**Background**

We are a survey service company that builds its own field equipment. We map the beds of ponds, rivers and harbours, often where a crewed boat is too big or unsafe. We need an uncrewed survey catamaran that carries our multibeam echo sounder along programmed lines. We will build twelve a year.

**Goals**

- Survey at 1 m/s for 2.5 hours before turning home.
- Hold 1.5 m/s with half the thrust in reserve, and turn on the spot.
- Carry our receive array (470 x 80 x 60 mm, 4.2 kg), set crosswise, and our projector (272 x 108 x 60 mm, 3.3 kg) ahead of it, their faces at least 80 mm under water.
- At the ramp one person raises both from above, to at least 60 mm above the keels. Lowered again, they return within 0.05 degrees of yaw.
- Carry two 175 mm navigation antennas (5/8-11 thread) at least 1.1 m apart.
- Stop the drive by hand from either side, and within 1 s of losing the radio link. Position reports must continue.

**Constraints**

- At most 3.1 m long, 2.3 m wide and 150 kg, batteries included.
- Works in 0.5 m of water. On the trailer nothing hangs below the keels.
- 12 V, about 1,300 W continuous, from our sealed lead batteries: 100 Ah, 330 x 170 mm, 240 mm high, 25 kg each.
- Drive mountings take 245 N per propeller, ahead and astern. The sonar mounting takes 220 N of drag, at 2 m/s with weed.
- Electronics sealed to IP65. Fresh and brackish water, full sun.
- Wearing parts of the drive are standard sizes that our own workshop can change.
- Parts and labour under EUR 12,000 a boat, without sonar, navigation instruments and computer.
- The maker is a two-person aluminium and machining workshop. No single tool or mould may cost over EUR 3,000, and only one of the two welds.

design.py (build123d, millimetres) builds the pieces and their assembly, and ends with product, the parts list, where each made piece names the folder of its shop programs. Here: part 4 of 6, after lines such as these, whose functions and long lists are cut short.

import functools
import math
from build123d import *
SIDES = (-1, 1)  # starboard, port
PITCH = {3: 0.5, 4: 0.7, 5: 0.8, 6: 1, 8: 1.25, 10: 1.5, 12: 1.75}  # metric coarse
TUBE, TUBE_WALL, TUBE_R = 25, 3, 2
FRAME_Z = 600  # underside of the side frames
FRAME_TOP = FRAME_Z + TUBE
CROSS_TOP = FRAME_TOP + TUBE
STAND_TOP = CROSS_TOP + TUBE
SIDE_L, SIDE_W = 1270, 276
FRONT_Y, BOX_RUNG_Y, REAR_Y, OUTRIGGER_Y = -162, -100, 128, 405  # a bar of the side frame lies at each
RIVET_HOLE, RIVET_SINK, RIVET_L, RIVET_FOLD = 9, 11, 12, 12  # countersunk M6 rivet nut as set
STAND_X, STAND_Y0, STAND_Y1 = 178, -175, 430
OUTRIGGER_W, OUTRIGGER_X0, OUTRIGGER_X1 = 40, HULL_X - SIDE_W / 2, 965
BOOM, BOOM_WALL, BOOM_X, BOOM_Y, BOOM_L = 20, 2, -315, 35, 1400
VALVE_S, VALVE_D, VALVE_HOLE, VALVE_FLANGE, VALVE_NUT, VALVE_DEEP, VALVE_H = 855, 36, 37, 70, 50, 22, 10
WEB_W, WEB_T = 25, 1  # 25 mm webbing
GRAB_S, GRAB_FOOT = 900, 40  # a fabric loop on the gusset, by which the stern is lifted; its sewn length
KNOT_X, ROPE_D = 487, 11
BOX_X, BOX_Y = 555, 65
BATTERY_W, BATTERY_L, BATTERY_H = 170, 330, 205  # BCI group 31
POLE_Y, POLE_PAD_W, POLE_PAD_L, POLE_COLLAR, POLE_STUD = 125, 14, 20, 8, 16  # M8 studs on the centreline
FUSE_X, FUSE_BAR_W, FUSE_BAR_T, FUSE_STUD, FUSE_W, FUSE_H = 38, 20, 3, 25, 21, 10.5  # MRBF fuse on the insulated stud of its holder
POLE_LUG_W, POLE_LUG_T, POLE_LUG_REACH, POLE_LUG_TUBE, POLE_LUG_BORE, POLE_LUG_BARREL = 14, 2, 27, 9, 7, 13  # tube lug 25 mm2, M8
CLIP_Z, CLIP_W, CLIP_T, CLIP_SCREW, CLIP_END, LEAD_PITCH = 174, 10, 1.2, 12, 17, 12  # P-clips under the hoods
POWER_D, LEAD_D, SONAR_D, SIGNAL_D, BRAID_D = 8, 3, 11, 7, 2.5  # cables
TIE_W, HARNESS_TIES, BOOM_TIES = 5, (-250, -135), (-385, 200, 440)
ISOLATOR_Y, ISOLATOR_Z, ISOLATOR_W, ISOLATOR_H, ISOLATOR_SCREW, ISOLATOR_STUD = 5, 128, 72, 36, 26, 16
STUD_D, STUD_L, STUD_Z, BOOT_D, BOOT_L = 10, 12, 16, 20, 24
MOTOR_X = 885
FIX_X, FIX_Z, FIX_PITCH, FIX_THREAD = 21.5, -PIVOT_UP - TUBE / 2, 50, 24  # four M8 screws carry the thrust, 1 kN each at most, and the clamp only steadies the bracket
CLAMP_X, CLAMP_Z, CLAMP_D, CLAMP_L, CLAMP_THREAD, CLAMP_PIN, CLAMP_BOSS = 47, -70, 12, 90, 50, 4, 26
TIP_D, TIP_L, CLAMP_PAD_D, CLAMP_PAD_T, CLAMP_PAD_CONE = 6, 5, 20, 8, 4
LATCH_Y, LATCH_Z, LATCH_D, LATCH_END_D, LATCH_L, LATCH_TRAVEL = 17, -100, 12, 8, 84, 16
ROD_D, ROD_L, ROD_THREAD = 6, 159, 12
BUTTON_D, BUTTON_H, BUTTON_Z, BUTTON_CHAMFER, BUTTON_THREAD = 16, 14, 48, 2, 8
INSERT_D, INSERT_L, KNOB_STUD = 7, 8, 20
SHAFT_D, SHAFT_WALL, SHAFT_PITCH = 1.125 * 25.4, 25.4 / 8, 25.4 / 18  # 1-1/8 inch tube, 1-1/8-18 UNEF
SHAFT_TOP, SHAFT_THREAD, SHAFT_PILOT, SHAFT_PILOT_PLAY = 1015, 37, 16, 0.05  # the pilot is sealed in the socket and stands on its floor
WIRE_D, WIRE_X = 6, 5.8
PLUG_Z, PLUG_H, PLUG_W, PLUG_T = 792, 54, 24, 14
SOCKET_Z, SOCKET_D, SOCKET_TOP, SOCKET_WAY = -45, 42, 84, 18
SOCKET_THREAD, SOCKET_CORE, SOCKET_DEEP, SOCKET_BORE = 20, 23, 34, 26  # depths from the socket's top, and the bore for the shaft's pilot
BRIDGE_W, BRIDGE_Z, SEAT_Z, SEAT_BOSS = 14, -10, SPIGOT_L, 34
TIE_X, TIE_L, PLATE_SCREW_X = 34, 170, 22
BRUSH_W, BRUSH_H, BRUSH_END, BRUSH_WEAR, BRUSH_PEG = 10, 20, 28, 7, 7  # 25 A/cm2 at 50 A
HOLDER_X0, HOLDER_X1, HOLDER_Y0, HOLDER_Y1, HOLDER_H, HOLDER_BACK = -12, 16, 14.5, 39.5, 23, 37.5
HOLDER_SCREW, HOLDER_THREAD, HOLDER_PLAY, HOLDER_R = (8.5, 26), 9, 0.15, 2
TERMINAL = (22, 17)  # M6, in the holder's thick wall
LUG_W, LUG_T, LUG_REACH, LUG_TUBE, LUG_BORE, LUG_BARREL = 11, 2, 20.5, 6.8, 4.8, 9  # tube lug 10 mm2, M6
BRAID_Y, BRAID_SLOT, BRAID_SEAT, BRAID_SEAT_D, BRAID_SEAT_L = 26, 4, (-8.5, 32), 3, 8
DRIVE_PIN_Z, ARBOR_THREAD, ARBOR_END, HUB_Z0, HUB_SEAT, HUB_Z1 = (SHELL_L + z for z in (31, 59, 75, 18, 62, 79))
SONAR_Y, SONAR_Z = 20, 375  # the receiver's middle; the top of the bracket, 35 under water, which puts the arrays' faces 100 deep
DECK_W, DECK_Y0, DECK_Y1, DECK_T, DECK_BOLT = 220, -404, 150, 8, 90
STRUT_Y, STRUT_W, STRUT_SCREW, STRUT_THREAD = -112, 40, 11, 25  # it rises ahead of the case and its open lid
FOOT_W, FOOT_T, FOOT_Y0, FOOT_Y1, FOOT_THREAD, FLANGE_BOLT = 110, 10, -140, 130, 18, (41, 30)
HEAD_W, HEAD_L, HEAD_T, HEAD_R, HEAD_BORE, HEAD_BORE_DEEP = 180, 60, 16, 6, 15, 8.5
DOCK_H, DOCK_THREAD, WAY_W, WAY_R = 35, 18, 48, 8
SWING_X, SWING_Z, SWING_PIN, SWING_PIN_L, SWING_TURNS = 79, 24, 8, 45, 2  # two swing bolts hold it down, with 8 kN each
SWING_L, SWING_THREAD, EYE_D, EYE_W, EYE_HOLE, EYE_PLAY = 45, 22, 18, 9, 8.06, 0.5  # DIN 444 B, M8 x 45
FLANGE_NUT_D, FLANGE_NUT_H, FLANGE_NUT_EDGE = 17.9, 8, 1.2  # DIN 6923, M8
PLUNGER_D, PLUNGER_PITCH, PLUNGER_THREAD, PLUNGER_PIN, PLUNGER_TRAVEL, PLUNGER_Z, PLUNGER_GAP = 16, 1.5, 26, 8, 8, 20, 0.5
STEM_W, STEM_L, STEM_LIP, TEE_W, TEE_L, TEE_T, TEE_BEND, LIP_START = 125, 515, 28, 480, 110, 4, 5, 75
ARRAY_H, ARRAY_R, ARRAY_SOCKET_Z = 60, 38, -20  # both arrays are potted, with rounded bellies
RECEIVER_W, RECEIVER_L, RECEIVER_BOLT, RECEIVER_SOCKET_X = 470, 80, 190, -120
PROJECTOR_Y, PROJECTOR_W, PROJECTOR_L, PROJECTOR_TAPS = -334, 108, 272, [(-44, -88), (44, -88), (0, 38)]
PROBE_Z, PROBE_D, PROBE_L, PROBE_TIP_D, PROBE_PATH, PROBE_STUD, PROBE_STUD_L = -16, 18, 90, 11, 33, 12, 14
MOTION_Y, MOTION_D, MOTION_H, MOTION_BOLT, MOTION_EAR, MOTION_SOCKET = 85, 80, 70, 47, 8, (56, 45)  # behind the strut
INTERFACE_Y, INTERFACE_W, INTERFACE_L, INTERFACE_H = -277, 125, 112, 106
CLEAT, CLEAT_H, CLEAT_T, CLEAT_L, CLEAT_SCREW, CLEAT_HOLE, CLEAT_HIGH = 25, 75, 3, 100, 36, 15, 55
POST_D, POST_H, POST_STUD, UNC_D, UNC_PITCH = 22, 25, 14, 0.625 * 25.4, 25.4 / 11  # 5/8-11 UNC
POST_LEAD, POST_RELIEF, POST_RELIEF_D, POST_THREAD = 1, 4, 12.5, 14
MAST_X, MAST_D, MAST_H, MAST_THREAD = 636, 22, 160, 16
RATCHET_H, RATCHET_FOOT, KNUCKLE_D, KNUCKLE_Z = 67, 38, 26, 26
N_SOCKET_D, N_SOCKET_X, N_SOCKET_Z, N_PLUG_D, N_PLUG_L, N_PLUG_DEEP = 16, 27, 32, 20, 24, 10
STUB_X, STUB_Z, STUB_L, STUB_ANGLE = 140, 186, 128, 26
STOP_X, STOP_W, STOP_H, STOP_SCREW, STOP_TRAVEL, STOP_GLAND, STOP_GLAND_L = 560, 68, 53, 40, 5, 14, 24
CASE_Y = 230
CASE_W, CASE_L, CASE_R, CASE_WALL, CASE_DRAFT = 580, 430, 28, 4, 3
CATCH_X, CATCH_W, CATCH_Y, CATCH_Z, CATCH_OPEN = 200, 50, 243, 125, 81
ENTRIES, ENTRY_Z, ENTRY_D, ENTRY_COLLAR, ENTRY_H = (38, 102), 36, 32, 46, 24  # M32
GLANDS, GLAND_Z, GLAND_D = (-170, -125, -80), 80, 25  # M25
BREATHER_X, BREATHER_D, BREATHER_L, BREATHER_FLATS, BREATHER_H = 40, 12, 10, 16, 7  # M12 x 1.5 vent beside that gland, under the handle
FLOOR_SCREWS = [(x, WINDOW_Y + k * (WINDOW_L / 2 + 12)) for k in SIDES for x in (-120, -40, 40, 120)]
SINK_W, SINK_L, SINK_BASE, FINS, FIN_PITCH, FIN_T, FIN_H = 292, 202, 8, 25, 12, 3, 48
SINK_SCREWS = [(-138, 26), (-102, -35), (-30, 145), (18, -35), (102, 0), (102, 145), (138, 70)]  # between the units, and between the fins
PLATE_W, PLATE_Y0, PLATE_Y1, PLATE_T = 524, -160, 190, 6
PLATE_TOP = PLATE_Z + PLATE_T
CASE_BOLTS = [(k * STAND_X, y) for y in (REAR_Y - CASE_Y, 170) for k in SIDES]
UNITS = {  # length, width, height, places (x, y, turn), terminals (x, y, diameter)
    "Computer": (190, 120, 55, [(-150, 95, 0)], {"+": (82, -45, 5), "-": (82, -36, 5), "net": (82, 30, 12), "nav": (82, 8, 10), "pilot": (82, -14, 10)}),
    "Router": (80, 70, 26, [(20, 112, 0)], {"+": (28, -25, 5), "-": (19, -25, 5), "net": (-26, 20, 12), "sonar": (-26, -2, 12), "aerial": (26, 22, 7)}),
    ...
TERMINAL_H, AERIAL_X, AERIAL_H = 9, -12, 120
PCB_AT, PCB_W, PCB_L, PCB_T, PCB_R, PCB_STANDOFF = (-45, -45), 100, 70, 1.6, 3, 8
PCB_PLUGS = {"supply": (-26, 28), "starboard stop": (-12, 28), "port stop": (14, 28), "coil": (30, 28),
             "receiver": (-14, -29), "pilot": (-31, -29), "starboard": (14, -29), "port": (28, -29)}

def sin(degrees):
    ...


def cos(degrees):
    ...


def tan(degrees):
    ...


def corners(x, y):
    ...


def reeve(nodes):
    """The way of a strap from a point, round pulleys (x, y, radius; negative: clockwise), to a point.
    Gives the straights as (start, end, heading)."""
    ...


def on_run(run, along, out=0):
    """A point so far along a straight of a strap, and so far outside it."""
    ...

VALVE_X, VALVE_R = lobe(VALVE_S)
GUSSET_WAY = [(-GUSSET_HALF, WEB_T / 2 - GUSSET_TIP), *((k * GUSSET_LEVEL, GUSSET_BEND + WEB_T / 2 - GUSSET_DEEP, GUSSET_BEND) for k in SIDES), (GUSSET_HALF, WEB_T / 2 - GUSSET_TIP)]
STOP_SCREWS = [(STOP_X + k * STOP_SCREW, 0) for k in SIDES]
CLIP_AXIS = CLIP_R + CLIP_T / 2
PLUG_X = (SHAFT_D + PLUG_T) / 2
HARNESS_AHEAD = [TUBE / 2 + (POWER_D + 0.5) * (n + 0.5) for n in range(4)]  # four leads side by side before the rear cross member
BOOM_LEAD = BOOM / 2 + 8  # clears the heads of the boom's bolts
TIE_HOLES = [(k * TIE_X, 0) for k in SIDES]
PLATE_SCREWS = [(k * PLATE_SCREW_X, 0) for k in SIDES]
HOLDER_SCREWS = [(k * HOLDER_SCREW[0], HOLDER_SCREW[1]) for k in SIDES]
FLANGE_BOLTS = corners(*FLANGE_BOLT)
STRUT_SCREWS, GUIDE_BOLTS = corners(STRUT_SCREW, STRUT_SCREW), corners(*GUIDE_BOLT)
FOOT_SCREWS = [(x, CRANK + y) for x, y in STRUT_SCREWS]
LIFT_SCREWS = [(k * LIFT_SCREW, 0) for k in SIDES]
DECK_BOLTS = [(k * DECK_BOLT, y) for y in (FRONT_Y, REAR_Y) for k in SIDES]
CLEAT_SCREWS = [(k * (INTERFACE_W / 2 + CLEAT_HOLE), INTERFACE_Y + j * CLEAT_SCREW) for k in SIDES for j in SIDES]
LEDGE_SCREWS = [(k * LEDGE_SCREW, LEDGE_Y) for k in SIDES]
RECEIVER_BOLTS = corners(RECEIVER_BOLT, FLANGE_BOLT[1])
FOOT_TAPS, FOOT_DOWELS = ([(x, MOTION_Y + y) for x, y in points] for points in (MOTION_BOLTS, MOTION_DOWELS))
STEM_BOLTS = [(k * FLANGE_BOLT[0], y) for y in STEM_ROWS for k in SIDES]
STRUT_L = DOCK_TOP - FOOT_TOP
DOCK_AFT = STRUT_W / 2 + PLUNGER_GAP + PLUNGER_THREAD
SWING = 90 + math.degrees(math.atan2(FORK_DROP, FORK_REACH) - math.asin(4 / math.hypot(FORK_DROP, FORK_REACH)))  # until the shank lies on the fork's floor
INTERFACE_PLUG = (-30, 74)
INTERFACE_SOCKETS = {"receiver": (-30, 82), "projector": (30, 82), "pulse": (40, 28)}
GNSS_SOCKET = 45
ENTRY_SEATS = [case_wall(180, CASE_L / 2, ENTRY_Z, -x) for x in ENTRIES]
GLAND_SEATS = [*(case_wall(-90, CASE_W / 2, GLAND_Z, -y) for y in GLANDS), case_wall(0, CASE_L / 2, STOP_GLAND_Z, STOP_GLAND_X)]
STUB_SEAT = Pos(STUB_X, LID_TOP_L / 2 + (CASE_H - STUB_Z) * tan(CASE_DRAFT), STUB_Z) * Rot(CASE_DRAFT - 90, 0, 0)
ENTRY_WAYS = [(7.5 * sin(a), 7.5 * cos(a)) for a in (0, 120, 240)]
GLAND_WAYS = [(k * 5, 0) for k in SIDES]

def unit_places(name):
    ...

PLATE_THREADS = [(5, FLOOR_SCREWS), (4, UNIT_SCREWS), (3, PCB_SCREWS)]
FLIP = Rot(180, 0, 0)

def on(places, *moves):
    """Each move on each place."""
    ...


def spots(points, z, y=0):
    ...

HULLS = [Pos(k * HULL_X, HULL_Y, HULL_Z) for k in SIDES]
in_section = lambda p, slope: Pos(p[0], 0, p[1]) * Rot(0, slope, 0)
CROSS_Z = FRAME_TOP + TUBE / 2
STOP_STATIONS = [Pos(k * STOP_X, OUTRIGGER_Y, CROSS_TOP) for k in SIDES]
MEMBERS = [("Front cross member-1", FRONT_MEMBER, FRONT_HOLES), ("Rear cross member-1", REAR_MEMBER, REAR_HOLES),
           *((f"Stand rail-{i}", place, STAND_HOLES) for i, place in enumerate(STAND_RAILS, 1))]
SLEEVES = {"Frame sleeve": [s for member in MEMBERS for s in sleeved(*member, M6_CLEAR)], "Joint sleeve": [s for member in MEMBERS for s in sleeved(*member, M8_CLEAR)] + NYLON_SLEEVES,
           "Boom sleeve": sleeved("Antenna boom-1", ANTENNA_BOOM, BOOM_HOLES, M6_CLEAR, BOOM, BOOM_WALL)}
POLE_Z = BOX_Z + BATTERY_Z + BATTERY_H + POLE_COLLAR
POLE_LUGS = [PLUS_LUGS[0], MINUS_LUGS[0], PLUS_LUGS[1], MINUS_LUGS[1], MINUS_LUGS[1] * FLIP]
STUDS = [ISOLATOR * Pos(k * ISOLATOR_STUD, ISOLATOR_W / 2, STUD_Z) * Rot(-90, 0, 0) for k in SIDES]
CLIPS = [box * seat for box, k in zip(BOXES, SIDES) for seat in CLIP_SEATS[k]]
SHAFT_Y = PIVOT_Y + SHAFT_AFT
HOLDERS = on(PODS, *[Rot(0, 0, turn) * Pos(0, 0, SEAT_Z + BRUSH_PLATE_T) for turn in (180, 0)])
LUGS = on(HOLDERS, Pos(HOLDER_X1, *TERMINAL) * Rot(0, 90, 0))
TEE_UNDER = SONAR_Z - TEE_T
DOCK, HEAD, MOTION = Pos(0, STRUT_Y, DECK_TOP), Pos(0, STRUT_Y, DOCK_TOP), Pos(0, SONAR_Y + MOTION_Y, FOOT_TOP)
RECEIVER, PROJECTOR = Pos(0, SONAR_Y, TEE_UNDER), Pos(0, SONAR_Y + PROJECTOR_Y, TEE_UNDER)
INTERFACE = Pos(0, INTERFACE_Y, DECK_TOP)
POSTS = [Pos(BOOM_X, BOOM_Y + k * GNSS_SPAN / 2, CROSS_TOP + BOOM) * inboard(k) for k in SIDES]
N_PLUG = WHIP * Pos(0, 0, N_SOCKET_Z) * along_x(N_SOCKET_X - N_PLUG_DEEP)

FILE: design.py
GUSSET_RUN = reeve(GUSSET_WAY)[-1]
GRABS = on(HULLS, Rot(0, 0, 90) * in_section(on_run(GUSSET_RUN, GRAB_S - GUSSET_RUN[0][0], -WEB_T / 2), -GUSSET_RUN[2]))
CASE = Pos(0, CASE_Y, STAND_TOP)
CATCHES = [CASE * Pos(k * CATCH_X, CATCH_Y, CATCH_Z) for k in SIDES]
STAND_FIXINGS = [(k * STAND_X, FRONT_Y) for k in SIDES]
BOOM_FIXINGS = [(BOOM_X, y) for y in (FRONT_Y, REAR_Y)]
in_case = lambda points, z: spots(points, STAND_TOP + z, CASE_Y)
on_plate = lambda name: on([CASE * Pos(0, 0, PLATE_TOP)], *unit_places(name))
# a washer and a locking nut sit on each of these faces
NUT_SEATS = on([*spots(STAND_FIXINGS + BOOM_FIXINGS + DECK_BOLTS, FRAME_TOP), *spots(CASE_BOLTS[:2], FRAME_TOP, CASE_Y), *spots(CASE_BOLTS[2:], CROSS_TOP, CASE_Y)], FLIP)
UNDER_FLOOR = on(in_case(FLOOR_SCREWS, 0), FLIP)

# ---------------------------------------------------------------- Cables

RED, BLACK, WHITE, BLUE = "red plastic", "black rubber", "white plastic", "blue plastic"
HARNESS_Z = STAND_TOP + PLATE_TOP + 78  # the levels of the leads across the case count from here
RUN_Z = CROSS_Z  # cables along the frame
RUN_Y = [REAR_Y - ahead for ahead in HARNESS_AHEAD]
HOOD_X, OVER_RIM = BOX_X - 110, POLE_Z + FUSE_BAR_T + FUSE_H + POLE_LUG_TUBE / 2


def at(place, x=0, y=0, z=0):
    return tuple((place * Pos(x, y, z)).position)


def cable(d, finish, *points):
    """A cable from corner to corner, each rounded as widely as its legs allow, up to nine times the cable's diameter or to a fourth number.
    A point that isn't on the frame is (body, point)."""
    bodies = [p[0] if len(p) == 2 else "frame" for p in points]
    ps = [Vector(p[1] if len(p) == 2 else p[:3]) for p in points]
    widest = [p[3] if len(p) == 4 else 9 * d for p in points]
    ways = [(b - a).normalized() for a, b in zip(ps, ps[1:])]
    halves = [0, *(tan(u.get_angle(v) / 2) for u, v in zip(ways, ways[1:])), 0]
    radii = [(b - a).length / max(p + q, 1e-6) for a, b, p, q in zip(ps, ps[1:], halves, halves[1:])]
    through = [(bodies[0], ps[0], ways[0])]
    for k in range(1, len(ps) - 1):
        cut = halves[k] * min(radii[k - 1], radii[k], widest[k])
        through += [(bodies[k], ps[k] - ways[k - 1] * cut, ways[k - 1]), (bodies[k], ps[k] + ways[k] * cut, ways[k])]
    through.append((bodies[-1], ps[-1], ways[-1]))
    through = [p for p, q in zip(through, through[1:]) if (p[1] - q[1]).length > 2] + through[-1:]
    through[0] = (bodies[0], ps[0], ways[0])
    return {"d": d, "finish": finish, "through": [[body, [round(v, 2) for v in p], [round(v, 4) for v in way]] for body, p, way in through]}


def terminal(name, which, copy=0):
    return at(on_plate(name)[copy], *UNITS[name][4][which][:2], UNITS[name][2] + TERMINAL_H)


def socket(which, x=0):
    return at(CASE, PCB_AT[0] + PCB_PLUGS[which][0] + x, PCB_AT[1] + PCB_PLUGS[which][1], PLATE_TOP + PCB_STANDOFF + PCB_T)


def above(p, level):
    return (p[0], p[1], HARNESS_Z + level)


def jumper(d, finish, a, b, level):
    return cable(d, finish, a, above(a, level), above(b, level), b)


def out_through(seat, way, start, level, inside=44):
    """From a terminal over the other units and out through a gland, in which it lies straight."""
    turn = at(CASE * seat, *way, -inside)
    return [start, above(start, level), above(turn, level), turn, *[at(CASE * seat, *way, z) for z in (-CASE_WALL - 8, 26, inside + 20)]]


def entry(k, way, start, level):
    return out_through(ENTRY_SEATS[k], ENTRY_WAYS[way], start, level, 40)


def gland(k, way, start, level):
    return out_through(GLAND_SEATS[k], GLAND_WAYS[way], start, level)


def pole(n, shift=0):
    """From a lug on a battery over the box's rim, down through the lid's hood and into its clip."""
    end, ahead = (at(POLE_LUGS[n], POLE_LUG_REACH + more, 0, POLE_LUG_TUBE / 2) for more in (0, 12))
    k, y, clip, tight = math.copysign(1, end[0]), end[1] + shift, at(CLIPS[-1], z=CLIP_AXIS), 3 * POWER_D
    climb = [(*ahead, tight), (k * (HOOD_X + 32), y, OVER_RIM, tight)] if end[2] < OVER_RIM - 1 else []
    return [end, *climb, (k * HOOD_X, y, OVER_RIM, tight), (k * HOOD_X, y, OVER_RIM - 41), (k * clip[0], y, clip[2] + 12, 4 * POWER_D)]


def under(points, z):
    return [*points, (*points[-1][:2], z)]


def isolator_stud(j, z):
    return under([at(STUDS[j > 0], z=out) for out in (STUD_L, BOOT_L)], z)


def motor_lead(k, j):
    """One loose turn behind the battery box, 0.5 m of slack for lifting, swivelling and tilting; then up to the plug on the upright shaft."""
    body = ("starboard", "port")[k > 0] + " shaft"
    x, y, z = k * (MOTOR_X - PLUG_X), SHAFT_Y + 5 * j, FRAME_TOP + 9.5 + 4.5 * j
    turn = [(425 - 5 * j, 362, z), (700, 362, z), (700, 296, z), (470, 296, z + 9), (470, 362, z + 18), (745 - 4 * j, 362, z + 18), (790 - 4 * j, 440 + 6 * j, 705)]
    return [*[(k * a, b, c) for a, b, c in turn], (body, (x, y, PLUG_Z - 22)), (body, (x, y, PLUG_Z))]


def braid(n):
    """From a brush up through the slot in its holder, and down into the hole that it is soldered in."""
    points = [(0, BRAID_Y, BRUSH_H), (0, BRAID_Y, HOLDER_H + 9), (*BRAID_SEAT, HOLDER_H + 9), (*BRAID_SEAT, HOLDER_H - BRAID_SEAT_L)]
    return cable(BRAID_D, "copper", *[(("starboard", "port")[n // 2] + " shaft", at(HOLDERS[n], *p)) for p in points])


def pod_lead(k, j):
    """From the plug up round the shaft, in at its top and down to the lug on a brush holder."""
    body, x, lug = ("starboard", "port")[k > 0] + " shaft", k * MOTOR_X, LUGS[2 * (k > 0) + (j == k)]
    down, y = x + j * k * WIRE_X, SHAFT_Y - 5 * j
    ahead, end = (at(lug, LUG_REACH + more, 0, LUG_TUBE / 2) for more in (20, 0))
    points = [(x - k * PLUG_X, y, PLUG_Z + PLUG_H), (x - k * PLUG_X, y, PLUG_Z + PLUG_H + 30), (x - k * (17 - 4 * j), SHAFT_Y - 20 - 3 * j, SHAFT_TOP - 80),
              (down, SHAFT_Y - 37, SHAFT_TOP - 25), (down, SHAFT_Y - 37, SHAFT_TOP + 22), (down, SHAFT_Y, SHAFT_TOP + 22),
              (down, SHAFT_Y, end[2] + 4 * WIRE_D), (down, SHAFT_Y, end[2]), ahead, end]
    return cable(WIRE_D, RED if j == k else BLACK, *[(body, p) for p in points])


def stop_lead(k):
    """Two cores from the safety board, out at the back of the case and along the frame to a stop station."""
    end = [at(STOP_STATIONS[k > 0], 0, STOP_W / 2 + STOP_GLAND_L + more, STOP_GLAND) for more in (45, 0)]
    return cable(POWER_D, BLACK, *gland(3, k > 0, socket(("starboard", "port")[k > 0] + " stop"), 34), (k * 200, 505, 636), (k * 420, 505, FRAME_TOP + 5), *end)


def hank(layer, start, turns=5):
    """Spare sonar cable, coiled round the strut and lying over the front cross member."""
    points = []
    for k in range(12 * turns + 5):
        r, a = 226 + k, start - 30 * k
        y = -110 + (r - 22) * sin(a)
        points.append((r * cos(a) * 1.02, y, FRAME_Z - 8 + 12 * layer + 78 * math.exp(-((y - FRONT_Y) / 150) ** 2)))
    return points


def interface(which, side, beside=None):
    """Up from a point beside the sonar plate, then ahead of where the strut's head rises, and into a socket at the back of the interface box."""
    x, y, z = at(INTERFACE, INTERFACE_SOCKETS[which][0], INTERFACE_L / 2 + 14, INTERFACE_SOCKETS[which][1])
    rise = [(*beside, FRAME_Z - 25), (*beside, z)] if beside else []
    return [*rise, (side * (HEAD_W / 2 + 25), y + 36, z), (x, y + 36, z), (x, y, z)]


def hitched(start):
    """The lanyard's end: a turn round the port frame's end bar, and two half hitches round its own standing part."""
    out = (TUBE + ROPE_D) / 2 + 1
    turn = [(KNOT_X + 4 * n, (SIDE_L - TUBE) / 2 + j * out, FRAME_Z + TUBE / 2 + k * out, ROPE_D / 2 + TUBE_R) for n, (j, k) in enumerate(((1, 1), (1, -1), (-1, -1), (-1, 1)))]
    top = Vector(turn[0][:3])
    standing = Plane(top, x_dir=(Vector(start) - top).cross(Vector(0, 0, 1)), z_dir=Vector(start) - top).location
    return [start, *turn, *[at(standing, 1.5 * ROPE_D * cos(90 * n), 1.5 * ROPE_D * sin(90 * n), ROPE_D * (3 + n / 4)) for n in range(2, 11)]]


def on_sonar(*points):
    return [("sonar", p) for p in points]


def cables():
    control, breaker = "Motor controller", "Motor breaker"
    loads = [terminal(name, pole) for name in ("Computer", "Router", "Navigation unit", "Radio modem") for pole in "+-"] + [socket("supply", 2.5 * k) for k in SIDES]
    plug = at(INTERFACE, INTERFACE_PLUG[0], -INTERFACE_L / 2 - 46, INTERFACE_PLUG[1])
    fore, aft = [[at(p, 0, y, POST_H + 1) for y in (GNSS_SOCKET + 40, GNSS_SOCKET)] for p in POSTS]
    boom_top, whip, router = CROSS_TOP + BOOM / 2 + BOOM_LEAD, at(N_PLUG, z=N_PLUG_L), terminal("Router", "aerial")
    notch, low = SONAR_Y - (LIP_START + TEE_L / 2) / 2, TEE_UNDER + ARRAY_SOCKET_Z  # between the cross arm and the lips of the stem
    across_boat = lambda y: [(-350, y, RUN_Z), (350, y, RUN_Z)]
    return [
        # batteries in parallel, through isolator and battery monitor to contactor and bus bar
        jumper(POWER_D, RED, terminal("Battery monitor", "out"), terminal("Contactor", "in"), 0),
        jumper(LEAD_D, BLACK, terminal("Bus bar", "4"), terminal("Battery monitor", "-"), -20),
        cable(POWER_D, WHITE, *under(pole(0), 665), (-425, RUN_Y[3], 665), *across_boat(RUN_Y[3]), *isolator_stud(-1, 660)[::-1]),
        cable(POWER_D, WHITE, *under(pole(1), 664), (-415, RUN_Y[2], 664), *across_boat(RUN_Y[2]), (415, RUN_Y[2], 664), *under(pole(4), 664)[::-1]),
        cable(POWER_D, WHITE, *under(pole(2), 668), *isolator_stud(-1, 668)[::-1]),
        cable(POWER_D, WHITE, *gland(1, 1, terminal("Battery monitor", "in"), 44), (362, 95, 672), *isolator_stud(1, 672)[::-1]),
        cable(POWER_D, WHITE, *gland(1, 0, terminal("Bus bar", "1"), 54), (385, 180, 705), *under(pole(3, LEAD_PITCH), 705)[::-1]),
        # contactor, breakers, controllers
        *[jumper(POWER_D, RED, terminal("Contactor", "out"), terminal(breaker, "in", k), 12 + 10 * k) for k in (0, 1)],
        *[jumper(POWER_D, RED, terminal(breaker, "out", 1 - k), terminal(control, "+", k), 4 + 10 * k) for k in (0, 1)],
        *[jumper(POWER_D, BLACK, terminal("Bus bar", "23"[k]), terminal(control, "-", k), 32 + 10 * k) for k in (0, 1)],
        # motors: on both sides the controller's A goes to the pod's red lead
        *[cable(POWER_D, WHITE, *gland(0, n, terminal(control, "AB"[n], 0), 64 + 9 * n), (345, -30 - 9 * n, 700), (225, 20 - 9 * n, 645), (140, RUN_Y[n], RUN_Z), (-335, RUN_Y[n], RUN_Z),
                (-385 - 9 * n, RUN_Y[n], 676), (-400 - 9 * n, 200, 672), *motor_lead(-1, 1 - 2 * n)) for n in (0, 1)],
        *[cable(POWER_D, WHITE, *gland(2, n, terminal(control, "AB"[n], 1), 44 + 9 * n), (355 + 9 * n, 260, 660), *motor_lead(1, 2 * n - 1)) for n in (0, 1)],
        *[pod_lead(k, j) for k in SIDES for j in SIDES], *map(braid, range(len(HOLDERS))),
        # isolated supply of the electronics
        jumper(6, RED, terminal("Contactor", "in"), terminal("Supply breaker", "in"), 28),
        jumper(4, RED, terminal("Supply breaker", "out"), terminal("Converter", "in+"), 0),
        jumper(4, BLACK, terminal("Bus bar", "4"), terminal("Converter", "in-"), 6),
        *[jumper(LEAD_D, (RED, BLACK)[n % 2], terminal("Converter", "+-"[n % 2]), load, 3 * n) for n, load in enumerate(loads)],
        # stop circuit and throttle pulses
        *map(stop_lead, SIDES),
        *[jumper(LEAD_D, (RED, BLACK)[n], socket("coil", 2.5 * k), terminal("Contactor", ("coil+", "coil-")[n]), 2) for n, k in enumerate(SIDES)],
        jumper(4, BLUE, terminal("Control receiver", "out"), socket("receiver"), -30),
        jumper(4, BLUE, terminal("Autopilot", "out"), socket("pilot"), -30),
        *[jumper(4, BLUE, socket(side), terminal(control, "signal", k), 18 + 5 * k) for k, side in enumerate(("starboard", "port"))],
        # data
        jumper(4, BLUE, terminal("Radio modem", "data"), terminal("Autopilot", "radio"), -25),
        jumper(4, BLUE, terminal("Battery monitor", "data"), terminal("Autopilot", "battery"), -8),
        jumper(5, BLUE, terminal("Autopilot", "data"), terminal("Computer", "pilot"), 36),
        jumper(5, BLUE, terminal("Navigation unit", "data"), terminal("Computer", "nav"), 30),
        jumper(6, BLUE, terminal("Computer", "net"), terminal("Router", "net"), 10),
        cable(LEAD_D, BLACK, router, above(router, 20), (-100, 140, HARNESS_Z + 72), ("lid", (STUB_X, 60, STAND_TOP + STUB_Z)), ("lid", at(CASE * STUB_SEAT, 0, 0, -CASE_WALL - 7))),  # with a bight for the open lid
        cable(SIGNAL_D, BLACK, *entry(0, 0, terminal("Router", "sonar"), 46), (106, -64, 738), (110, -350, 708), (108, -446, 660), (60, -450, 600), (-25, -430, 660), (plug[0], plug[1] - 40, plug[2]), plug),
        cable(SIGNAL_D, BLACK, *entry(1, 1, terminal("Navigation unit", "pulse"), 52), (140, -90, 700), (136, -150, 690), *interface("pulse", 1)),
        cable(SIGNAL_D, BLACK, *entry(1, 2, terminal("Navigation unit", "motion"), 60), (154, -95, 705), (148, -70, 600),
              *on_sonar(*[at(MOTION, MOTION_SOCKET[0] + more, 0, MOTION_SOCKET[1]) for more in (60, 0)])),
        # aerials
        cable(SIGNAL_D, BLACK, *entry(1, 0, terminal("Navigation unit", "fore"), 68), (142, -90, 720), (122, -330, 680), (124, -345, 636), (-130, -335, 636), (-255, -235, 690), (BOOM_X, -215, 690), (BOOM_X, -300, boom_top), (BOOM_X, -470, boom_top), *fore),
        cable(SIGNAL_D, BLACK, *entry(0, 1, terminal("Navigation unit", "aft"), 76), (-20, -56, 752), (-125, -60, 692), (BOOM_X, -60, 690), (BOOM_X, 40, boom_top), (BOOM_X, 540, boom_top), *aft),
        cable(SIGNAL_D, BLACK, *entry(0, 2, terminal("Radio modem", "aerial"), 84), (-25, -66, 742), (-125, -72, 700), (-330, -120, 690), (-372, -90, 660), (-372, 260, 660), (-420, 370, 690), (-500, *whip[1:]), whip),
        # sonar head; the leads go slack as it is lifted
        cable(SONAR_D, BLACK, *on_sonar(*[at(RECEIVER, RECEIVER_SOCKET_X, RECEIVER_L / 2 + more, ARRAY_SOCKET_Z) for more in (30, 90)]), (-100, 150, 570), (30, 112, 570),
              *hank(0, 60)[:-8], (-250, -20, 700), (-150, -60, 745), *interface("receiver", -1)),
        cable(SONAR_D, BLACK, *on_sonar(at(PROJECTOR, 0, PROJECTOR_L / 2 + 24, ARRAY_SOCKET_Z), (0, notch, low), (-72, notch, low), (-72, notch, SONAR_Z + 55)),
              (-150, 10, 570), *hank(1, 105)[:-3], (240, 30, 570), (240, -80, 550), (138, -80, 550), *interface("projector", 1, (138, -25))),
        # lanyard from the case's handle to the frame
        cable(ROPE_D, "white rope", (40, CASE_Y + CASE_L / 2 + 31, STAND_TOP + 104), (100, 530, 755), *hitched((367, 560, 715))),
    ]


# ---------------------------------------------------------------- Pieces, joints and order

ALUMINIUM, SHEET, STAINLESS, BEARING_STEEL = "aluminium 6061-T6", "aluminium 5052-H32", "stainless steel 316", "bearing steel 100Cr6"
BRIGHT, GREEN, SONAR_BLUE, CASE_GREY, BOX_GREY = "#e4e4e8 paint", "#2f7f68 plastic", "#0b55e0 paint", "#c9c8d0 plastic", "#2e2e33 plastic"
BLACK_ANODISED, POTTING = "black anodised aluminium", "#14182a plastic"
NAMES = ("starboard", "port")


def thread(male, d, a, b, pitch=None):
    return {"male": male, "d": d, "pitch": pitch or PITCH[d], "from": list(a), "to": list(b)}


def holes(d, points, z0, z1):
    return [thread(False, d, (*p, z0), (*p, z1)) for p in points]


def made(name, material, finish, **more):
    return {name: {"folder": name.lower().replace(" ", "_"), "material": material, "finish": finish, **more}}


def bought(name, what, material, finish, grams, **more):
    return {name: {"bought": what, "material": material, "finish": finish, "grams": grams, **more}}


def standard(what, *names, material=STAINLESS, finish="stainless steel"):
    return {name: {"bought": what, "material": material, "finish": finish} for name in names}


def gland_threads(d, male):
    return [thread(male, d, (0, 0, 0 if male else -CASE_WALL), (0, 0, -CASE_WALL - 6), 1.5)]

def pieces():
    pontoon = "inflatable twin-tube pontoon 2.7 m, zipped PVC-coated shell with two vinyl bladders, 17 kPa"
    case, isolator = "hard case 620 x 470 x 210, IP67", "battery isolator switch 48 V 300 A, surface mount"
    stop, aerial = "emergency stop station 68 x 68 with mounting ears and gland, 40 mm head, twist release, 1 NC, IP67", "rod antenna 900 MHz, glass fibre, on swivel mount"
    plunger = "index plunger M16x1.5, pin 8, travel 8, with rest position"
    projector = "multibeam sonar projector 200-400 kHz with screw-in sound speed sensor, 48 V 15 W, IP68"
    knob = dict(threads=[thread(True, 6, (0, 0, 0), (0, 0, -KNOB_STUD))])
    return {
        **made("Rail", ALUMINIUM, BRIGHT), **made("Inner rail", ALUMINIUM, BRIGHT), **made("End bar", ALUMINIUM, BRIGHT),
        **made("Front rung", ALUMINIUM, BRIGHT), **made("Rung", ALUMINIUM, BRIGHT), **made("Rear rung", ALUMINIUM, BRIGHT),
        **made("Frame bush", ALUMINIUM, BRIGHT, threads=holes(8, [(0, 0)], TUBE, 0)),
        **made("Front cross member", ALUMINIUM, BRIGHT), **made("Rear cross member", ALUMINIUM, BRIGHT),
        **made("Outrigger", ALUMINIUM, BRIGHT, threads=holes(4, STOP_SCREWS, TUBE / 2, TUBE / 2 - TUBE_WALL)), **made("Clamp board", ALUMINIUM, BRIGHT),
        **made("Board bush", ALUMINIUM, BRIGHT, threads=holes(8, [(0, 0)], OUTRIGGER_W, OUTRIGGER_W - FIX_THREAD)), **made("Bracket strap", STAINLESS, "stainless steel"),
        **made("Stand rail", ALUMINIUM, BRIGHT), **made("Antenna boom", ALUMINIUM, BRIGHT),
        **made("Frame sleeve", ALUMINIUM, "aluminium"), **made("Joint sleeve", ALUMINIUM, "aluminium"), **made("Boom sleeve", ALUMINIUM, "aluminium"),
        **made("Wear strip", "fabric", GREEN), **made("Ring patch", "fabric", "black plastic"),
        **made("Frame strap", "fabric", "#3a3840 plastic"), **made("Lid strap", "fabric", "black plastic"), **made("Buckle strap", "fabric", "black plastic"),
        **made("Battery tray", SHEET, "aluminium"), **made("Starboard battery box", "HDPE", BOX_GREY), **made("Port battery box", "HDPE", BOX_GREY),
        **made("Battery lid", "HDPE", "#3c3c44 plastic"), **made("Box handle", "PA12", "#55555a plastic"),
        **made("Battery mat", "rubber EPDM", "black rubber"), **made("Battery pad", "foam", "dark grey plastic"),
        **made("Motor bracket", "PA12", "black plastic"), **made("Shaft carrier", "PA12", "black plastic"), **made("Depth collar", "PA12", "black plastic"),
        **made("Clamp handle", "PA12", "black plastic"), **made("Propeller", "PA12", "black plastic"),
        **made("Clamp screw", STAINLESS, "stainless steel", threads=[thread(True, CLAMP_D, (0, 0, TIP_L), (0, 0, TIP_L + CLAMP_THREAD))]),
        **made("Clamp pad", ALUMINIUM, "aluminium"),
        **made("Latch bar", STAINLESS, "stainless steel", threads=[thread(False, 6, (-LATCH_D / 2, 0, 0), (LATCH_D / 2, 0, 0))]),
        **made("Latch rod", STAINLESS, "stainless steel", threads=[thread(True, 6, (0, 0, z), (0, 0, z + ROD_THREAD)) for z in (0, ROD_L - ROD_THREAD)]),
        **made("Latch button", ALUMINIUM, "black paint", threads=holes(6, [(0, 0)], 0, BUTTON_THREAD)),
        **made("Latch spring", "stainless steel 304", "stainless steel"), **made("Brush spring", "stainless steel 304", "stainless steel"),
        **made("Upright shaft", ALUMINIUM, "black paint", threads=[thread(True, SHAFT_D, (0, 0, SHAFT_PILOT), (0, 0, SHAFT_THREAD), SHAFT_PITCH)]),
        **made("Nose bell", "aluminium A356", "black paint", threads=[thread(False, SHAFT_D, (0, -SOCKET_TOP, SOCKET_Z), (0, SOCKET_THREAD - SOCKET_TOP, SOCKET_Z), SHAFT_PITCH),
                                                                       *holes(5, TIE_HOLES, SEAT_Z, BRIDGE_Z), *holes(4, PLATE_SCREWS, SEAT_Z, BRIDGE_Z)]),
        **made("Magnet shell", "mild steel S235", "black paint"), **made("Rear bell", ALUMINIUM, "black paint"),
        **made("Armature shaft", STAINLESS, "stainless steel", threads=[thread(True, 8, (0, 0, ARBOR_THREAD), (0, 0, ARBOR_END))]),
        **made("Brush plate", "phenolic laminate", "#6b3f22 plastic"),
        **made("Brush holder", "brass C360", "brass", threads=[*holes(3, HOLDER_SCREWS, 0, HOLDER_THREAD), thread(False, 6, (HOLDER_X1, *TERMINAL), (BRUSH_W / 2, *TERMINAL))]),
        **made("Sonar plate", SHEET, "aluminium", threads=holes(6, CLEAT_SCREWS + LEDGE_SCREWS, DECK_T, 0)),
        **made("Strut guide", "PA12", "black plastic"), **made("Locating pin", STAINLESS, "stainless steel"),
        **made("Strut dock", ALUMINIUM, BLACK_ANODISED, threads=[*holes(8, GUIDE_BOLTS, 0, DOCK_THREAD),
                                                                 thread(False, PLUNGER_D, (0, DOCK_AFT, PLUNGER_Z), (0, WAY_W / 2, PLUNGER_Z), PLUNGER_PITCH)]),
        **made("Strut head", ALUMINIUM, BLACK_ANODISED, threads=holes(6, LIFT_SCREWS, HEAD_T, 0)),
        **made("Sonar strut", ALUMINIUM, BLACK_ANODISED, threads=[*holes(8, FOOT_SCREWS, 0, FOOT_THREAD), *holes(8, STRUT_SCREWS, STRUT_L, STRUT_L - STRUT_THREAD)]),
        **made("Strut foot", ALUMINIUM, SONAR_BLUE, threads=holes(6, FOOT_TAPS + STEM_BOLTS, FOOT_T, 0)),
        **made("Sonar bracket", SHEET, SONAR_BLUE), **made("Box cleat", ALUMINIUM, "aluminium"), **made("Box ledge", SHEET, "aluminium"),
        **made("Antenna post", ALUMINIUM, "aluminium", threads=[thread(True, UNC_D, (0, 0, POST_H + POST_RELIEF), (0, 0, POST_H + POST_STUD), UNC_PITCH), *holes(6, [(0, 0)], 0, POST_THREAD)]),
        **made("Antenna mast", ALUMINIUM, BRIGHT, threads=holes(8, [(0, 0)], MAST_H, MAST_H - MAST_THREAD)),
        **made("Equipment plate", SHEET, "aluminium", threads=[t for d, points in PLATE_THREADS for t in holes(d, points, PLATE_T, 0)]),
        **made("Heat sink", "aluminium 6063-T6", "aluminium", threads=holes(5, SINK_SCREWS, 0, -SINK_BASE)), **made("Floor gasket", "foam", "black rubber"),
        **made("Plate spacer", ALUMINIUM, "aluminium"),
        **made("Safety board", "FR4", "green"),

        # the pontoons are those of a stock fishing boat
        **bought("Left skin", pontoon, "fabric", GREEN, 1500), **bought("Right skin", pontoon, "fabric", GREEN, 1500), **bought("Centre wall", pontoon, "fabric", GREEN, 550),
        **bought("Hull gusset", pontoon, "fabric", "#17161a plastic", 160), **bought("Hull zip", pontoon, "fabric", "#27443c plastic", 60), **bought("Tip tab", pontoon, "fabric", "#d5d3da plastic", 3),
        **bought("Starboard grab loop", pontoon, "fabric", "white plastic", 6), **bought("Port grab loop", pontoon, "fabric", "white plastic", 8),
        **bought("Cable clip", "nylon P-clip 8 mm, 10 wide, M4, black", "PA6", "black plastic", 0.75, flexible=True),
        **bought("Harness tie", "cable tie 4.8 x 200", "PA6", "black plastic", 1, flexible=True), **bought("Boom tie", "cable tie 4.8 x 120", "PA6", "black plastic", 0.7, flexible=True),
        **bought("Member tie", "cable tie 4.8 x 120", "PA6", "black plastic", 0.7, flexible=True),
        **bought("Tube plug", "tube end plug for tube 25 x 25 x 3", "polyethylene", "grey plastic", 3),
        **bought("Rivet nut", "blind rivet nut M6, countersunk head, stainless", STAINLESS, "stainless steel", 3, set=True, threads=holes(6, [(0, 0)], -6, -RIVET_L)),
        **{k: v for side, name in zip(SIDES, ("Left bladder", "Right bladder")) for k, v in bought(
            name, pontoon, "PVC film", "grey plastic", 800,
            threads=[thread(False, VALVE_D, (side * VALVE_X, VALVE_S, -4), (side * VALVE_X, VALVE_S, -VALVE_DEEP), 2)]).items()},
        **bought("Air valve", "one-way inflation valve for inflatable boats, with cap", "PA6", "white plastic", 40, threads=[thread(True, VALVE_D, (0, 0, -2), (0, 0, -VALVE_DEEP), 2)]),
        **bought("Strap ring", "welded rectangular ring for 25 mm webbing, 5 mm wire", STAINLESS, "stainless steel", 20),
        **bought("Tip ring", "welded D-ring 40, 5 mm wire", STAINLESS, "stainless steel", 22),
        **bought("Strap buckle", "cam buckle clip for 25 mm webbing", "zinc", "zinc steel", 26),
        **bought("Lid buckle", "cam buckle clip for 15 mm webbing", "acetal (POM)", "dark grey plastic", 3),
        **bought("Tow strap", "tow strap of polyester webbing, 38 mm x 2 m", "fabric", "#12a0f0 plastic", 110),
        **bought("Battery", "sealed lead-acid battery 12 V 100 Ah, group 31, with carrying handles", "PP", "dark grey plastic", 25000,
                 threads=[thread(True, 8, *[(0, k * POLE_Y, BATTERY_H + POLE_COLLAR + z) for z in (0, POLE_STUD)]) for k in SIDES]),
        **bought("Fuse holder", "terminal holder for one MRBF fuse, 58 V 300 A, with insulated M8 stud", "copper, tinned", "tin", 60,
                 threads=[thread(True, 8, *[(FUSE_X, 0, FUSE_BAR_T + z) for z in (FUSE_H, FUSE_STUD)])]),
        **bought("Terminal fuse", "battery terminal fuse MRBF 58 V 75 A, M8", "bakelite", "red plastic", 15),
        **bought("Pole lug", "bare ring terminal 25 mm2, M8", "copper, tinned", "tin", 6.6),
        **bought("Pole washer", "small washer ISO 7092 M8", STAINLESS, "stainless steel", 1.5), **bought("Pole lock washer", "split lock washer DIN 7980 M8", STAINLESS, "stainless steel", 1.1),
        **bought("Isolator", isolator, "PC", "red plastic", 260, threads=holes(4, corners(ISOLATOR_SCREW, ISOLATOR_SCREW), 0, 9)),
        **bought("Isolator knob", isolator, "PC", "red plastic", 35), **bought("Stud boot", "rubber boot for an M10 stud", "rubber", "red plastic", 6),
        **bought("Friction screw", "star knob 32, M6x20 stud, DIN 6336, stainless", STAINLESS, "black plastic", 16, **knob),
        **bought("Collar screw", "star knob 32, M6x20 stud, DIN 6336, stainless", STAINLESS, "black plastic", 16, **knob),
        **bought("Handle pin", "slotted spring pin ISO 13337 4 x 20, light duty, 8 kN", "stainless steel 304", "stainless steel", 0.8, flexible=True),
        **bought("Shaft bung", "rubber sealing insert 22 with two 6 mm ways", "rubber", "black rubber", 7),
        **bought("Motor plug", "sealed two-pole DC plug and socket, keyed, 70 A continuous, IP67", "PA6", "yellow plastic", 35),
        **bought("Plug tie", "cable tie 4.8 x 200", "PA6", "black plastic", 1, flexible=True),
        **bought("Field magnet", "ferrite arc magnet for a 92 mm DC motor, 80 x 62 x 74", "ferrite", "dark grey plastic", 270),
        **bought("Armature stack", "lamination stack 61 x 70, bore 12, 12 insulated slots", "electrical steel M400-50A", "steel", 740),
        **bought("Armature winding", "enamelled copper wire 1.4 mm, class H, two in hand, 12 coils of 8 turns", "copper", "copper", 750),
        **bought("Commutator", "moulded commutator 26 x 31, bore 10, 12 bars", "copper", "copper", 85),
        **bought("Carbon brush", "copper-graphite motor brush 10 x 20 x 15, 50 A, with braid", "carbon graphite", "dark grey plastic", 13),
        **bought("Lead lug", "bare ring terminal 10 mm2, M6", "copper, tinned", "tin", 3.6), **bought("Terminal washer", "split lock washer DIN 127 M6", STAINLESS, "stainless steel", 0.8),
        **bought("Shaft seal", "rotary shaft seal 10 x 22 x 7, type A, nbr", "rubber", "black rubber", 4.6),
        **bought("Through bolt", f"through-bolt, hexagon head, 5 mm x {TIE_L}, stainless", STAINLESS, "stainless steel", 28, threads=[thread(True, 5, (0, 0, 25 - TIE_L), (0, 0, -TIE_L))]),
        **{k: v for name in ("Sealing washer", "Screw seal") for k, v in bought(name, "bonded sealing washer M5, nitrile on stainless", STAINLESS, "stainless steel", 0.4).items()},
        **bought("Case bolt seal", "bonded sealing washer M6, nitrile on stainless", STAINLESS, "stainless steel", 0.4),
        **bought("Sonar receiver", "multibeam sonar receive array 200-400 kHz, 48 V 35 W, IP68", "aluminium", POTTING, 4200, threads=holes(6, FLANGE_BOLTS + RECEIVER_BOLTS, 0, -14)),
        **bought("Sonar projector", projector, "aluminium", POTTING, 3300,
                 threads=[*holes(6, PROJECTOR_TAPS, 0, -14), thread(False, PROBE_STUD, *[(0, y - PROJECTOR_L / 2, PROBE_Z) for y in (0, PROBE_STUD_L + 2)], 1)]),
        **bought("Sound speed probe", projector, "titanium", "#4a66a8 paint", 80, threads=[thread(True, PROBE_STUD, (0, 0, 0), (0, 0, -PROBE_STUD_L), 1)]),
        **bought("Motion sensor", "inertial motion sensor 12 V 3 W, IP68", "aluminium", "black paint", 700),
        **bought("Plunger body", plunger, STAINLESS, "stainless steel", 35, threads=[thread(True, PLUNGER_D, (0, 0, -1), (0, 0, -PLUNGER_THREAD), PLUNGER_PITCH)]),
        **bought("Plunger pin", plunger, STAINLESS, "black plastic", 35), **bought("Lifting handle", "bridge handle, 117 between centres, for M6, 1 kN", "PA6-GF30", "black plastic", 55),
        **bought("Swing bolt", "swing bolt DIN 444 B, M8 x 45, stainless A4", STAINLESS, "stainless steel", 26, threads=[thread(True, 8, (0, 0, SWING_L), (0, 0, SWING_L - SWING_THREAD))]),
        **bought("Swing pin", "grooved pin 8 x 45, half-length taper grooved, stainless, ISO 8745", "stainless steel 303", "stainless steel", 18),
        **bought("Swing nut", "flanged nut DIN 6923, M8, stainless A4", STAINLESS, "stainless steel", 7.9, threads=holes(8, [(0, 0)], 0, FLANGE_NUT_H)),
        **bought("Interface box", "sonar interface unit, powered over Ethernet, 60 W, IP67", "aluminium", "#2a2a2e paint", 1600,
                 threads=[thread(False, 6, (k * INTERFACE_W / 2, j * CLEAT_SCREW / 2, CLEAT_HIGH), (k * (INTERFACE_W / 2 - 12), j * CLEAT_SCREW / 2, CLEAT_HIGH)) for k in SIDES for j in SIDES]
                 + [thread(True, 18, *[(INTERFACE_PLUG[0], -INTERFACE_L / 2 - y, INTERFACE_PLUG[1]) for y in (0, 14)], 1.5)]),
        **bought("Interface plug", "wet-mate cable plug, 8 pins, with locking sleeve", "acetal (POM)", "#e0122c plastic", 45, threads=[thread(False, 18, (0, 0, 0), (0, 0, 14), 1.5)]),
        **bought("GNSS antenna", "GNSS survey antenna 175, 5/8-11 thread, TNC, IP67", "ASA", "white plastic", 450, threads=[thread(False, UNC_D, (0, 0, 0), (0, 0, POST_STUD + 2), UNC_PITCH)]),
        **bought("Antenna ratchet", "ratchet mount for a rod antenna, M8, stainless", STAINLESS, "chrome", 220,
                 threads=[thread(True, 8, (0, 0, 0), (0, 0, -14)), *holes(8, [(0, 0)], RATCHET_H, RATCHET_H - MAST_THREAD)]),
        **bought("Antenna mount", aerial, "PA6", "black plastic", 70,
                 threads=[thread(True, 8, (0, 0, 0), (0, 0, -14)), thread(True, N_SOCKET_D, *[(N_SOCKET_X - x, 0, N_SOCKET_Z) for x in (N_PLUG_DEEP, 0)], 25.4 / 24)]),
        **bought("Aerial plug", "N plug for 7 mm coaxial cable, IP67", "brass", "chrome", 30, threads=[thread(False, N_SOCKET_D, (0, 0, 0), (0, 0, N_PLUG_DEEP), 25.4 / 24)]),
        **bought("Antenna ferrule", aerial, "brass", "chrome", 110), **bought("Antenna rod", aerial, "glass fibre", "black plastic", 70), **bought("Antenna cap", aerial, "aluminium", "chrome", 10),
        # base, lid, latches and pins are sold as one case; the fitter drills its holes and routs the window in its floor
        **bought("Case base", case + ", base", "PP", CASE_GREY, 2600), **bought("Case lid", case + ", lid with gasket", "PP", "#dedde6 plastic", 1700),
        **bought("Case gasket", case + ", lid with gasket", "rubber EPDM", "black rubber", 30), **bought("Case latch", case + ", latch", "ABS", CASE_GREY, 45),
        **bought("Cable entry", "round cable gland M32 x 1.5 with insert for 3 cables of 7 mm, nylon, IP68", "PA6", "white plastic", 35, threads=gland_threads(ENTRY_D, True)),
        **bought("Entry nut", "locknut M32 x 1.5, nylon", "PA6", "white plastic", 4, threads=gland_threads(ENTRY_D, False)),
        **bought("Power gland", "cable gland M25 x 1.5 with insert for 2 cables of 8 mm, nylon, IP68", "PA6", "white plastic", 20, threads=gland_threads(GLAND_D, True)),
        **bought("Gland nut", "locknut M25 x 1.5, nylon", "PA6", "white plastic", 3, threads=gland_threads(GLAND_D, False)),
        **bought("Case vent", "screw-in pressure equalising vent M12 x 1.5 with membrane and sealing ring, 4 l/min at 7 kPa, IP68", "PA6", "black plastic", 2, threads=gland_threads(BREATHER_D, True)),
        **bought("Vent nut", "locknut M12 x 1.5, nylon", "PA6", "white plastic", 1, threads=gland_threads(BREATHER_D, False)),
        **bought("Stop button body", stop, "ABS", "yellow plastic", 140), **bought("Stop button head", stop, "PA6", "red plastic", 14),
        **bought("Stub antenna", "Wi-Fi antenna 2.4 GHz on RP-SMA bulkhead, IP67", "ASA", "white plastic", 30, threads=[thread(True, 6.35, (0, 0, 0), (0, 0, -CASE_WALL - 7), 25.4 / 36)]),
        **bought("Stub antenna nut", "nut 1/4-36", "brass", "brass", 1, threads=[thread(False, 6.35, (0, 0, -CASE_WALL), (0, 0, -CASE_WALL - 3), 25.4 / 36)]),
        **bought("Computer", "fanless survey computer 12 V 35 W", "aluminium", "black paint", 1900),
        **bought("Router", "Wi-Fi router 12 V 5 W with a 60 W power-over-Ethernet port", "aluminium", "grey paint", 220),
        **bought("Navigation unit", "RTK GNSS and inertial navigation receiver 12 V 8 W", "aluminium", "#d8a21c paint", 550),
        **bought("Converter", "isolated DC-DC converter 9-18 V to 12 V 200 W", "aluminium", "aluminium", 420),
        **bought("Radio modem", "telemetry radio modem 900 MHz 12 V 4 W", "aluminium", "aluminium", 70),
        **bought("Autopilot", "autopilot module 5 V 2 W", "ABS", "orange plastic", 70),
        **bought("Control receiver", "radio control receiver 2.4 GHz 5 V 0.3 W, with aerial tube", "ABS", "black plastic", 14),
        **bought("Motor controller", "brushed DC motor controller 12 V 60 A for 30 s, then limited to 50 A, with stall cut-out and low-battery cut-off, reversing, "
                 "opto-isolated input, arms at neutral only, on heat sink", "aluminium", "#1f3f8f paint", 380),
        **bought("Motor breaker", "circuit breaker 48 V 60 A, surface mount", "bakelite", "black plastic", 110),
        **bought("Supply breaker", "circuit breaker 48 V 20 A, surface mount", "bakelite", "black plastic", 100),
        **bought("Contactor", "sealed DC contactor 150 A, normally open, coil 12 V 4 W", "PA6", "black plastic", 200),
        **bought("Battery monitor", "Hall-effect battery current and voltage sensor 60 V 200 A, with isolated CAN output", "PA6", "black plastic", 60),
        **bought("Bus bar", "bus bar 150 A, four M6 studs", "brass", "black plastic", 120),
        **bought("Board standoff", "hexagon standoff M3 x 8, male-female, brass", "brass", "brass", 1.5, threads=[thread(True, 3, (0, 0, 0), (0, 0, -PLATE_T)), *holes(3, [(0, 0)], PCB_STANDOFF, 2)]),

        **standard("ISO4017 M6x16", "Sensor bolt", "Stem bolt with thread lock"), **standard("ISO4017 M6x25", "Foot bolt"), **standard("ISO4017 M6x30", "Post bolt"),
        **standard("ISO4762 M8x30", "Strut screw"), **standard("ISO10642 M8x25", "Foot screw"), **standard("ISO4762 M6x20", "Lifting screw"), **standard("ISO7380 M8x45", "Bracket screw"),
        **standard("ISO4017 M6x45", "Sonar plate bolt"), **standard("ISO4017 M6x50", "Case bolt"), **standard("ISO4017 M6x55", "Boom bolt"),
        **standard("ISO4017 M6x60", "Stand bolt"), **standard("ISO4017 M6x80", "Long case bolt"), **standard("ISO4017 M8x45", "Frame bolt", "Guide bolt"), **standard("ISO4762 M8x110", "Pivot bolt"),
        **standard("ISO4032 M8", "Pole nut"), **standard("ISO7380 M6x25", "Box screw"), **standard("ISO7380 M6x12", "Terminal screw"), **standard("ISO7380 M6x10", "Cleat screw"),
        **standard("ISO7380 M5x16", "Sink screw"), **standard("ISO7380 M5x12", "Floor screw"),
        **standard("ISO7380 M4x12", "Isolator screw", "Clip screw", "Brush plate screw"), **standard("ISO7380 M4x8", "Unit screw", "Station screw"),
        **standard("ISO7380 M3x12", "Holder screw"), **standard("ISO7380 M3x6", "Board screw"),
        **standard("TAPPING 4.2x16", "Handle screw"), **standard("ISO10511 M4", "Clip nut"), **standard("ISO7040 M6", "Locking nut"), **standard("ISO7040 M8", "Pivot nut", "Propeller nut"),
        **standard("ISO4032 M12", "Clamp nut", material="brass", finish="brass"), **standard("ISO4032 M6", "Friction nut", material="brass", finish="brass"),  # stainless would gall on stainless
        **standard("ISO7089 M6", "Nut washer", "Box washer"), **standard("ISO7089 M8", "Frame washer", "Guide washer", "Pivot washer", "Propeller washer"),
        **standard("ISO2338 4x12", "Sensor dowel"),
        **standard("ISO2338 2x8", "Index pin"), **standard("ISO2338 4x20", "Swivel pin"), **standard("ISO2338 3x28", "Drive pin"), **standard("ISO2338 4x90", "Hinge pin"), **standard("ISO2338 4x60", "Latch pin"),
        **standard("BEARING 608", "Bearing outer ring", "Bearing inner ring", material=BEARING_STEEL, finish="steel"),
        **standard("BEARING 6000", "Rear bearing outer ring", "Rear bearing inner ring", material=BEARING_STEEL, finish="steel"),
        **standard("INSERT M6x8", "Collar insert", material="brass", finish="brass"),
        **standard("ORING 80x2", "Housing ring", material="rubber NBR", finish="black rubber"), **standard("ORING 26x2", "Socket ring", material="rubber NBR", finish="black rubber"),
    }


def copies(name, first, last=None):
    return [f"{name}-{n}" for n in range(first, (last or first) + 1)]


def of(side, *names):
    """The copies of one side, 1 starboard or 2 port; a name may be (name, copies a side)."""
    return [c for n in names for name, count in [(n, 1) if isinstance(n, str) else n] for c in copies(name, count * (side - 1) + 1, count * side)]


def rails_of(side):
    """From starboard to port."""
    return of(side, "Rail", "Inner rail")[::1 if side == 1 else -1]


def sleeves_in(tube):
    return [(f"{name}-{n}", place) for name, seats in SLEEVES.items() for n, (host, place) in enumerate(seats, 1) if host == tube]


BOX_NAMES = ("Starboard battery box-1", "Port battery box-1")
GRAB_LOOPS = ("Starboard grab loop-1", "Port grab loop-1")
NUTS_SLACK, BOLTS_DOWN = ({f"{side} swing {what}": turn for side in NAMES} for what, turn in (("nut", 360 * SWING_TURNS), ("bolt", SWING)))
CLAMP_NAMES = [f"{side} clamp {n}" for side in NAMES for n in (1, 2)]


def bodies():
    moving = {"frame": [], "lid": ["Case lid-1", "Case gasket-1", "Stub antenna-1", "Stub antenna nut-1"], "isolator knob": ["Isolator knob-1"]}
    moving |= {name: of(n, "Clamp screw", "Clamp pad", "Clamp handle", "Handle pin") for n, name in enumerate(CLAMP_NAMES, 1)}
    moving["sonar plunger"] = ["Plunger pin-1"]
    moving["sonar"] = of(1, "Sonar strut", "Strut head", "Strut foot", "Sonar bracket", "Sonar receiver", "Sonar projector", "Sound speed probe", "Motion sensor", "Lifting handle",
                         ("Strut screw", 4), ("Foot screw", 4), ("Foot bolt", 4), ("Stem bolt with thread lock", 4), ("Sensor bolt", 9), ("Sensor dowel", 2), ("Lifting screw", 2))
    for i, side in enumerate(NAMES, 1):
        moving |= {
            f"{side} carrier": of(i, "Shaft carrier", "Swivel pin", "Friction nut", "Friction screw", "Latch spring"),
            f"{side} tilt latch": of(i, "Latch bar", "Latch rod", "Latch button"),
            f"{side} shaft": of(i, "Upright shaft", "Depth collar", "Collar insert", "Collar screw", "Shaft bung", "Motor plug", "Plug tie", "Nose bell", "Socket ring", "Index pin",
                                "Magnet shell", "Rear bell", "Brush plate", "Bearing outer ring", "Rear bearing outer ring", ("Holder screw", 4),
                                *[(n, 2) for n in ("Field magnet", "Housing ring", "Shaft seal", "Sealing washer", "Through bolt", "Brush plate screw", "Brush holder", "Carbon brush", "Brush spring",
                                                   "Lead lug", "Terminal washer", "Terminal screw")]),
            f"{side} armature": of(i, "Armature shaft", "Armature stack", "Armature winding", "Commutator", "Bearing inner ring", "Rear bearing inner ring", "Drive pin", "Propeller", "Propeller washer",
                                   "Propeller nut"),
            f"{side} swing bolt": of(i, "Swing bolt"),
            f"{side} swing nut": of(i, "Swing nut"),
            f"{side} case latch": of(i, "Case latch"),
            f"{side} stop button": of(i, "Stop button head"),
        }
    return moving


def joins():
    # Every screw and nut that isn't worked by hand and has no locking insert or lock washer is set with medium thread-locker.
    pairs = [[f"{name}-{n}", host, "glue"] for name, seats in SLEEVES.items() for n, (host, _) in enumerate(seats, 1)]  # epoxy keeps a sleeve in its hole while the bolt is out
    pairs += [[pin, host, "press"] for name, host in (("Locating pin", "Strut dock-1"), ("Swing pin", "Strut dock-1"), ("Sensor dowel", "Strut foot-1")) for pin in copies(name, 1, 2)]
    pairs += [["Heat sink-1", "Equipment plate-1", "glue"]]  # bedded in heat-conducting silicone, which also seals the plate's threads above it
    pairs += [["Antenna rod-1", "Antenna ferrule-1", "press"], ["Antenna cap-1", "Antenna rod-1", "press"]]  # as the antenna is sold
    pairs += [["Antenna mast-1", "Outrigger-1", "weld"]]  # TIG fillet
    pairs += [[tie, tube, "tie"] for name, count, tube in (("Harness tie", HARNESS_TIES, "Rear cross member-1"), ("Boom tie", BOOM_TIES, "Antenna boom-1")) for tie in copies(name, 1, len(count))]
    pairs += [[tie, MEMBERS[n // 2][0], "tie"] for n, tie in enumerate(copies("Member tie", 1, 4))]
    pairs += [["Tow strap-1", "End bar-1", "tie"], ["Tow strap-1", "Tip ring-1", "tie"]]
    for i in (1, 2):
        each = lambda how, a, b: [[p, q, how] for p in of(i, a) for q in of(i, b)]
        paired = lambda how, a, b, count: [[p, q, how] for p, q in zip(of(i, (a, count)), of(i, (b, count)))]
        rails, skins = rails_of(i), of(i, "Left skin", "Right skin")
        pairs += [[rail, bar, "weld"] for rail in rails for bar in of(i, ("End bar", 3), "Front rung", "Rung", "Rear rung")]  # TIG butt welds, dressed flush
        pairs += [[bush, tube, "weld"] for bush, tube in zip(of(i, ("Frame bush", 4)), of(i, "Front rung", "Front rung", "Inner rail", "Rear rung"))]  # TIG round both ends, dressed flush
        pairs += [[bush, tube, "weld"] for bush, tube in zip(of(i, ("Board bush", 4)), 2 * of(i, "Outrigger", "Clamp board"))]  # likewise
        pairs += [[f"Outrigger-{i}", tube, "weld"] for tube in (*rails, f"End bar-{3 * i}")]  # TIG fillets, for 120 N m of the thrust
        pairs += each("weld", "Clamp board", "Outrigger")  # TIG along both sides, dressed flush
        pairs += [[rivet, rung, "stake"] for rivet, rung in zip(of(i, ("Rivet nut", 4)), 2 * of(i, "Rung", "Rear rung"))]  # set from one side with a pulling tool
        pairs += [[plug, rails[n // 2], "press"] for n, plug in enumerate(of(i, ("Tube plug", 4)))]
        pairs += [[piece, skin, "sew"] for piece in of(i, "Hull gusset", ("Tip tab", 2)) for skin in skins] + [[GRAB_LOOPS[i - 1], f"Hull gusset-{i}", "sew"]]  # as the pontoon is sold
        pairs += [[piece, skins[n % 2], "sew"] for n, piece in enumerate(of(i, ("Wear strip", 2), ("Ring patch", 4)))]  # with the zips open and the bladders out
        # patches and straps are folded back and sewn round their rings, handles and buckles
        pairs += [*paired("tie", "Ring patch", "Strap ring", 4), *paired("tie", "Frame strap", "Strap ring", 4), *paired("clamp", "Strap buckle", "Frame strap", 4), *paired("linked", "Tip ring", "Tip tab", 2)]
        pairs += [[strap, rails[n % 2], "tie"] for n, strap in enumerate(of(i, ("Frame strap", 4)))]
        pairs += [[f"Battery mat-{i}", BOX_NAMES[i - 1], "rests"], *each("rests", "Battery", "Battery mat"), *each("rests", ("Battery pad", 2), "Battery mat"), [f"Battery lid-{i}", BOX_NAMES[i - 1], "rests"]]
        pairs += [[f"Buckle strap-{i}", f"Box handle-{2 * i - 1}", "tie"], [f"Lid strap-{i}", f"Box handle-{2 * i}", "tie"], *each("clamp", "Lid buckle", "Lid strap"), *each("clamp", "Lid buckle", "Buckle strap")]
        pairs += [*each("glue", ("Clamp nut", 2), "Motor bracket"), *paired("glue", "Clamp pad", "Clamp screw", 2), *paired("press", "Handle pin", "Clamp screw", 2), *paired("press", "Handle pin", "Clamp handle", 2)]
        pairs += [*each("clamp", "Depth collar", "Upright shaft"), *each("press", "Shaft bung", "Upright shaft")]
        pairs += each("press", "Collar insert", "Depth collar")  # knurled and melted in
        pairs += each("press", "Swivel pin", "Shaft carrier")
        pairs += [*each("glue", "Upright shaft", "Nose bell"), *each("glue", "Latch rod", "Latch bar"), *each("glue", "Latch rod", "Latch button")]  # threads, locked for good
        pairs += [*each("tie", "Plug tie", "Upright shaft"), *each("tie", "Plug tie", "Motor plug")]
        pairs += each("glue", ("Field magnet", 2), "Magnet shell")  # in a jig that stands on the shell's end and enters its dowel hole
        pairs += [*each("press", "Index pin", "Nose bell"), *each("press", ("Shaft seal", 2), "Rear bell"), [f"Stud boot-{i}", "Isolator-1", "press"]]
        pairs += [p for n in ("Armature stack", "Commutator", "Bearing inner ring", "Rear bearing inner ring", "Drive pin") for p in each("press", n, "Armature shaft")]
        pairs += [*each("glue", "Armature winding", "Armature stack"), *each("solder", "Armature winding", "Commutator")]  # trickled with resin; brazed into the risers
        pairs += [[f"{pin}-{i}", "Case base-1", "press"] for pin in ("Hinge pin", "Latch pin")]  # knurled pins, as the case is sold
    return pairs
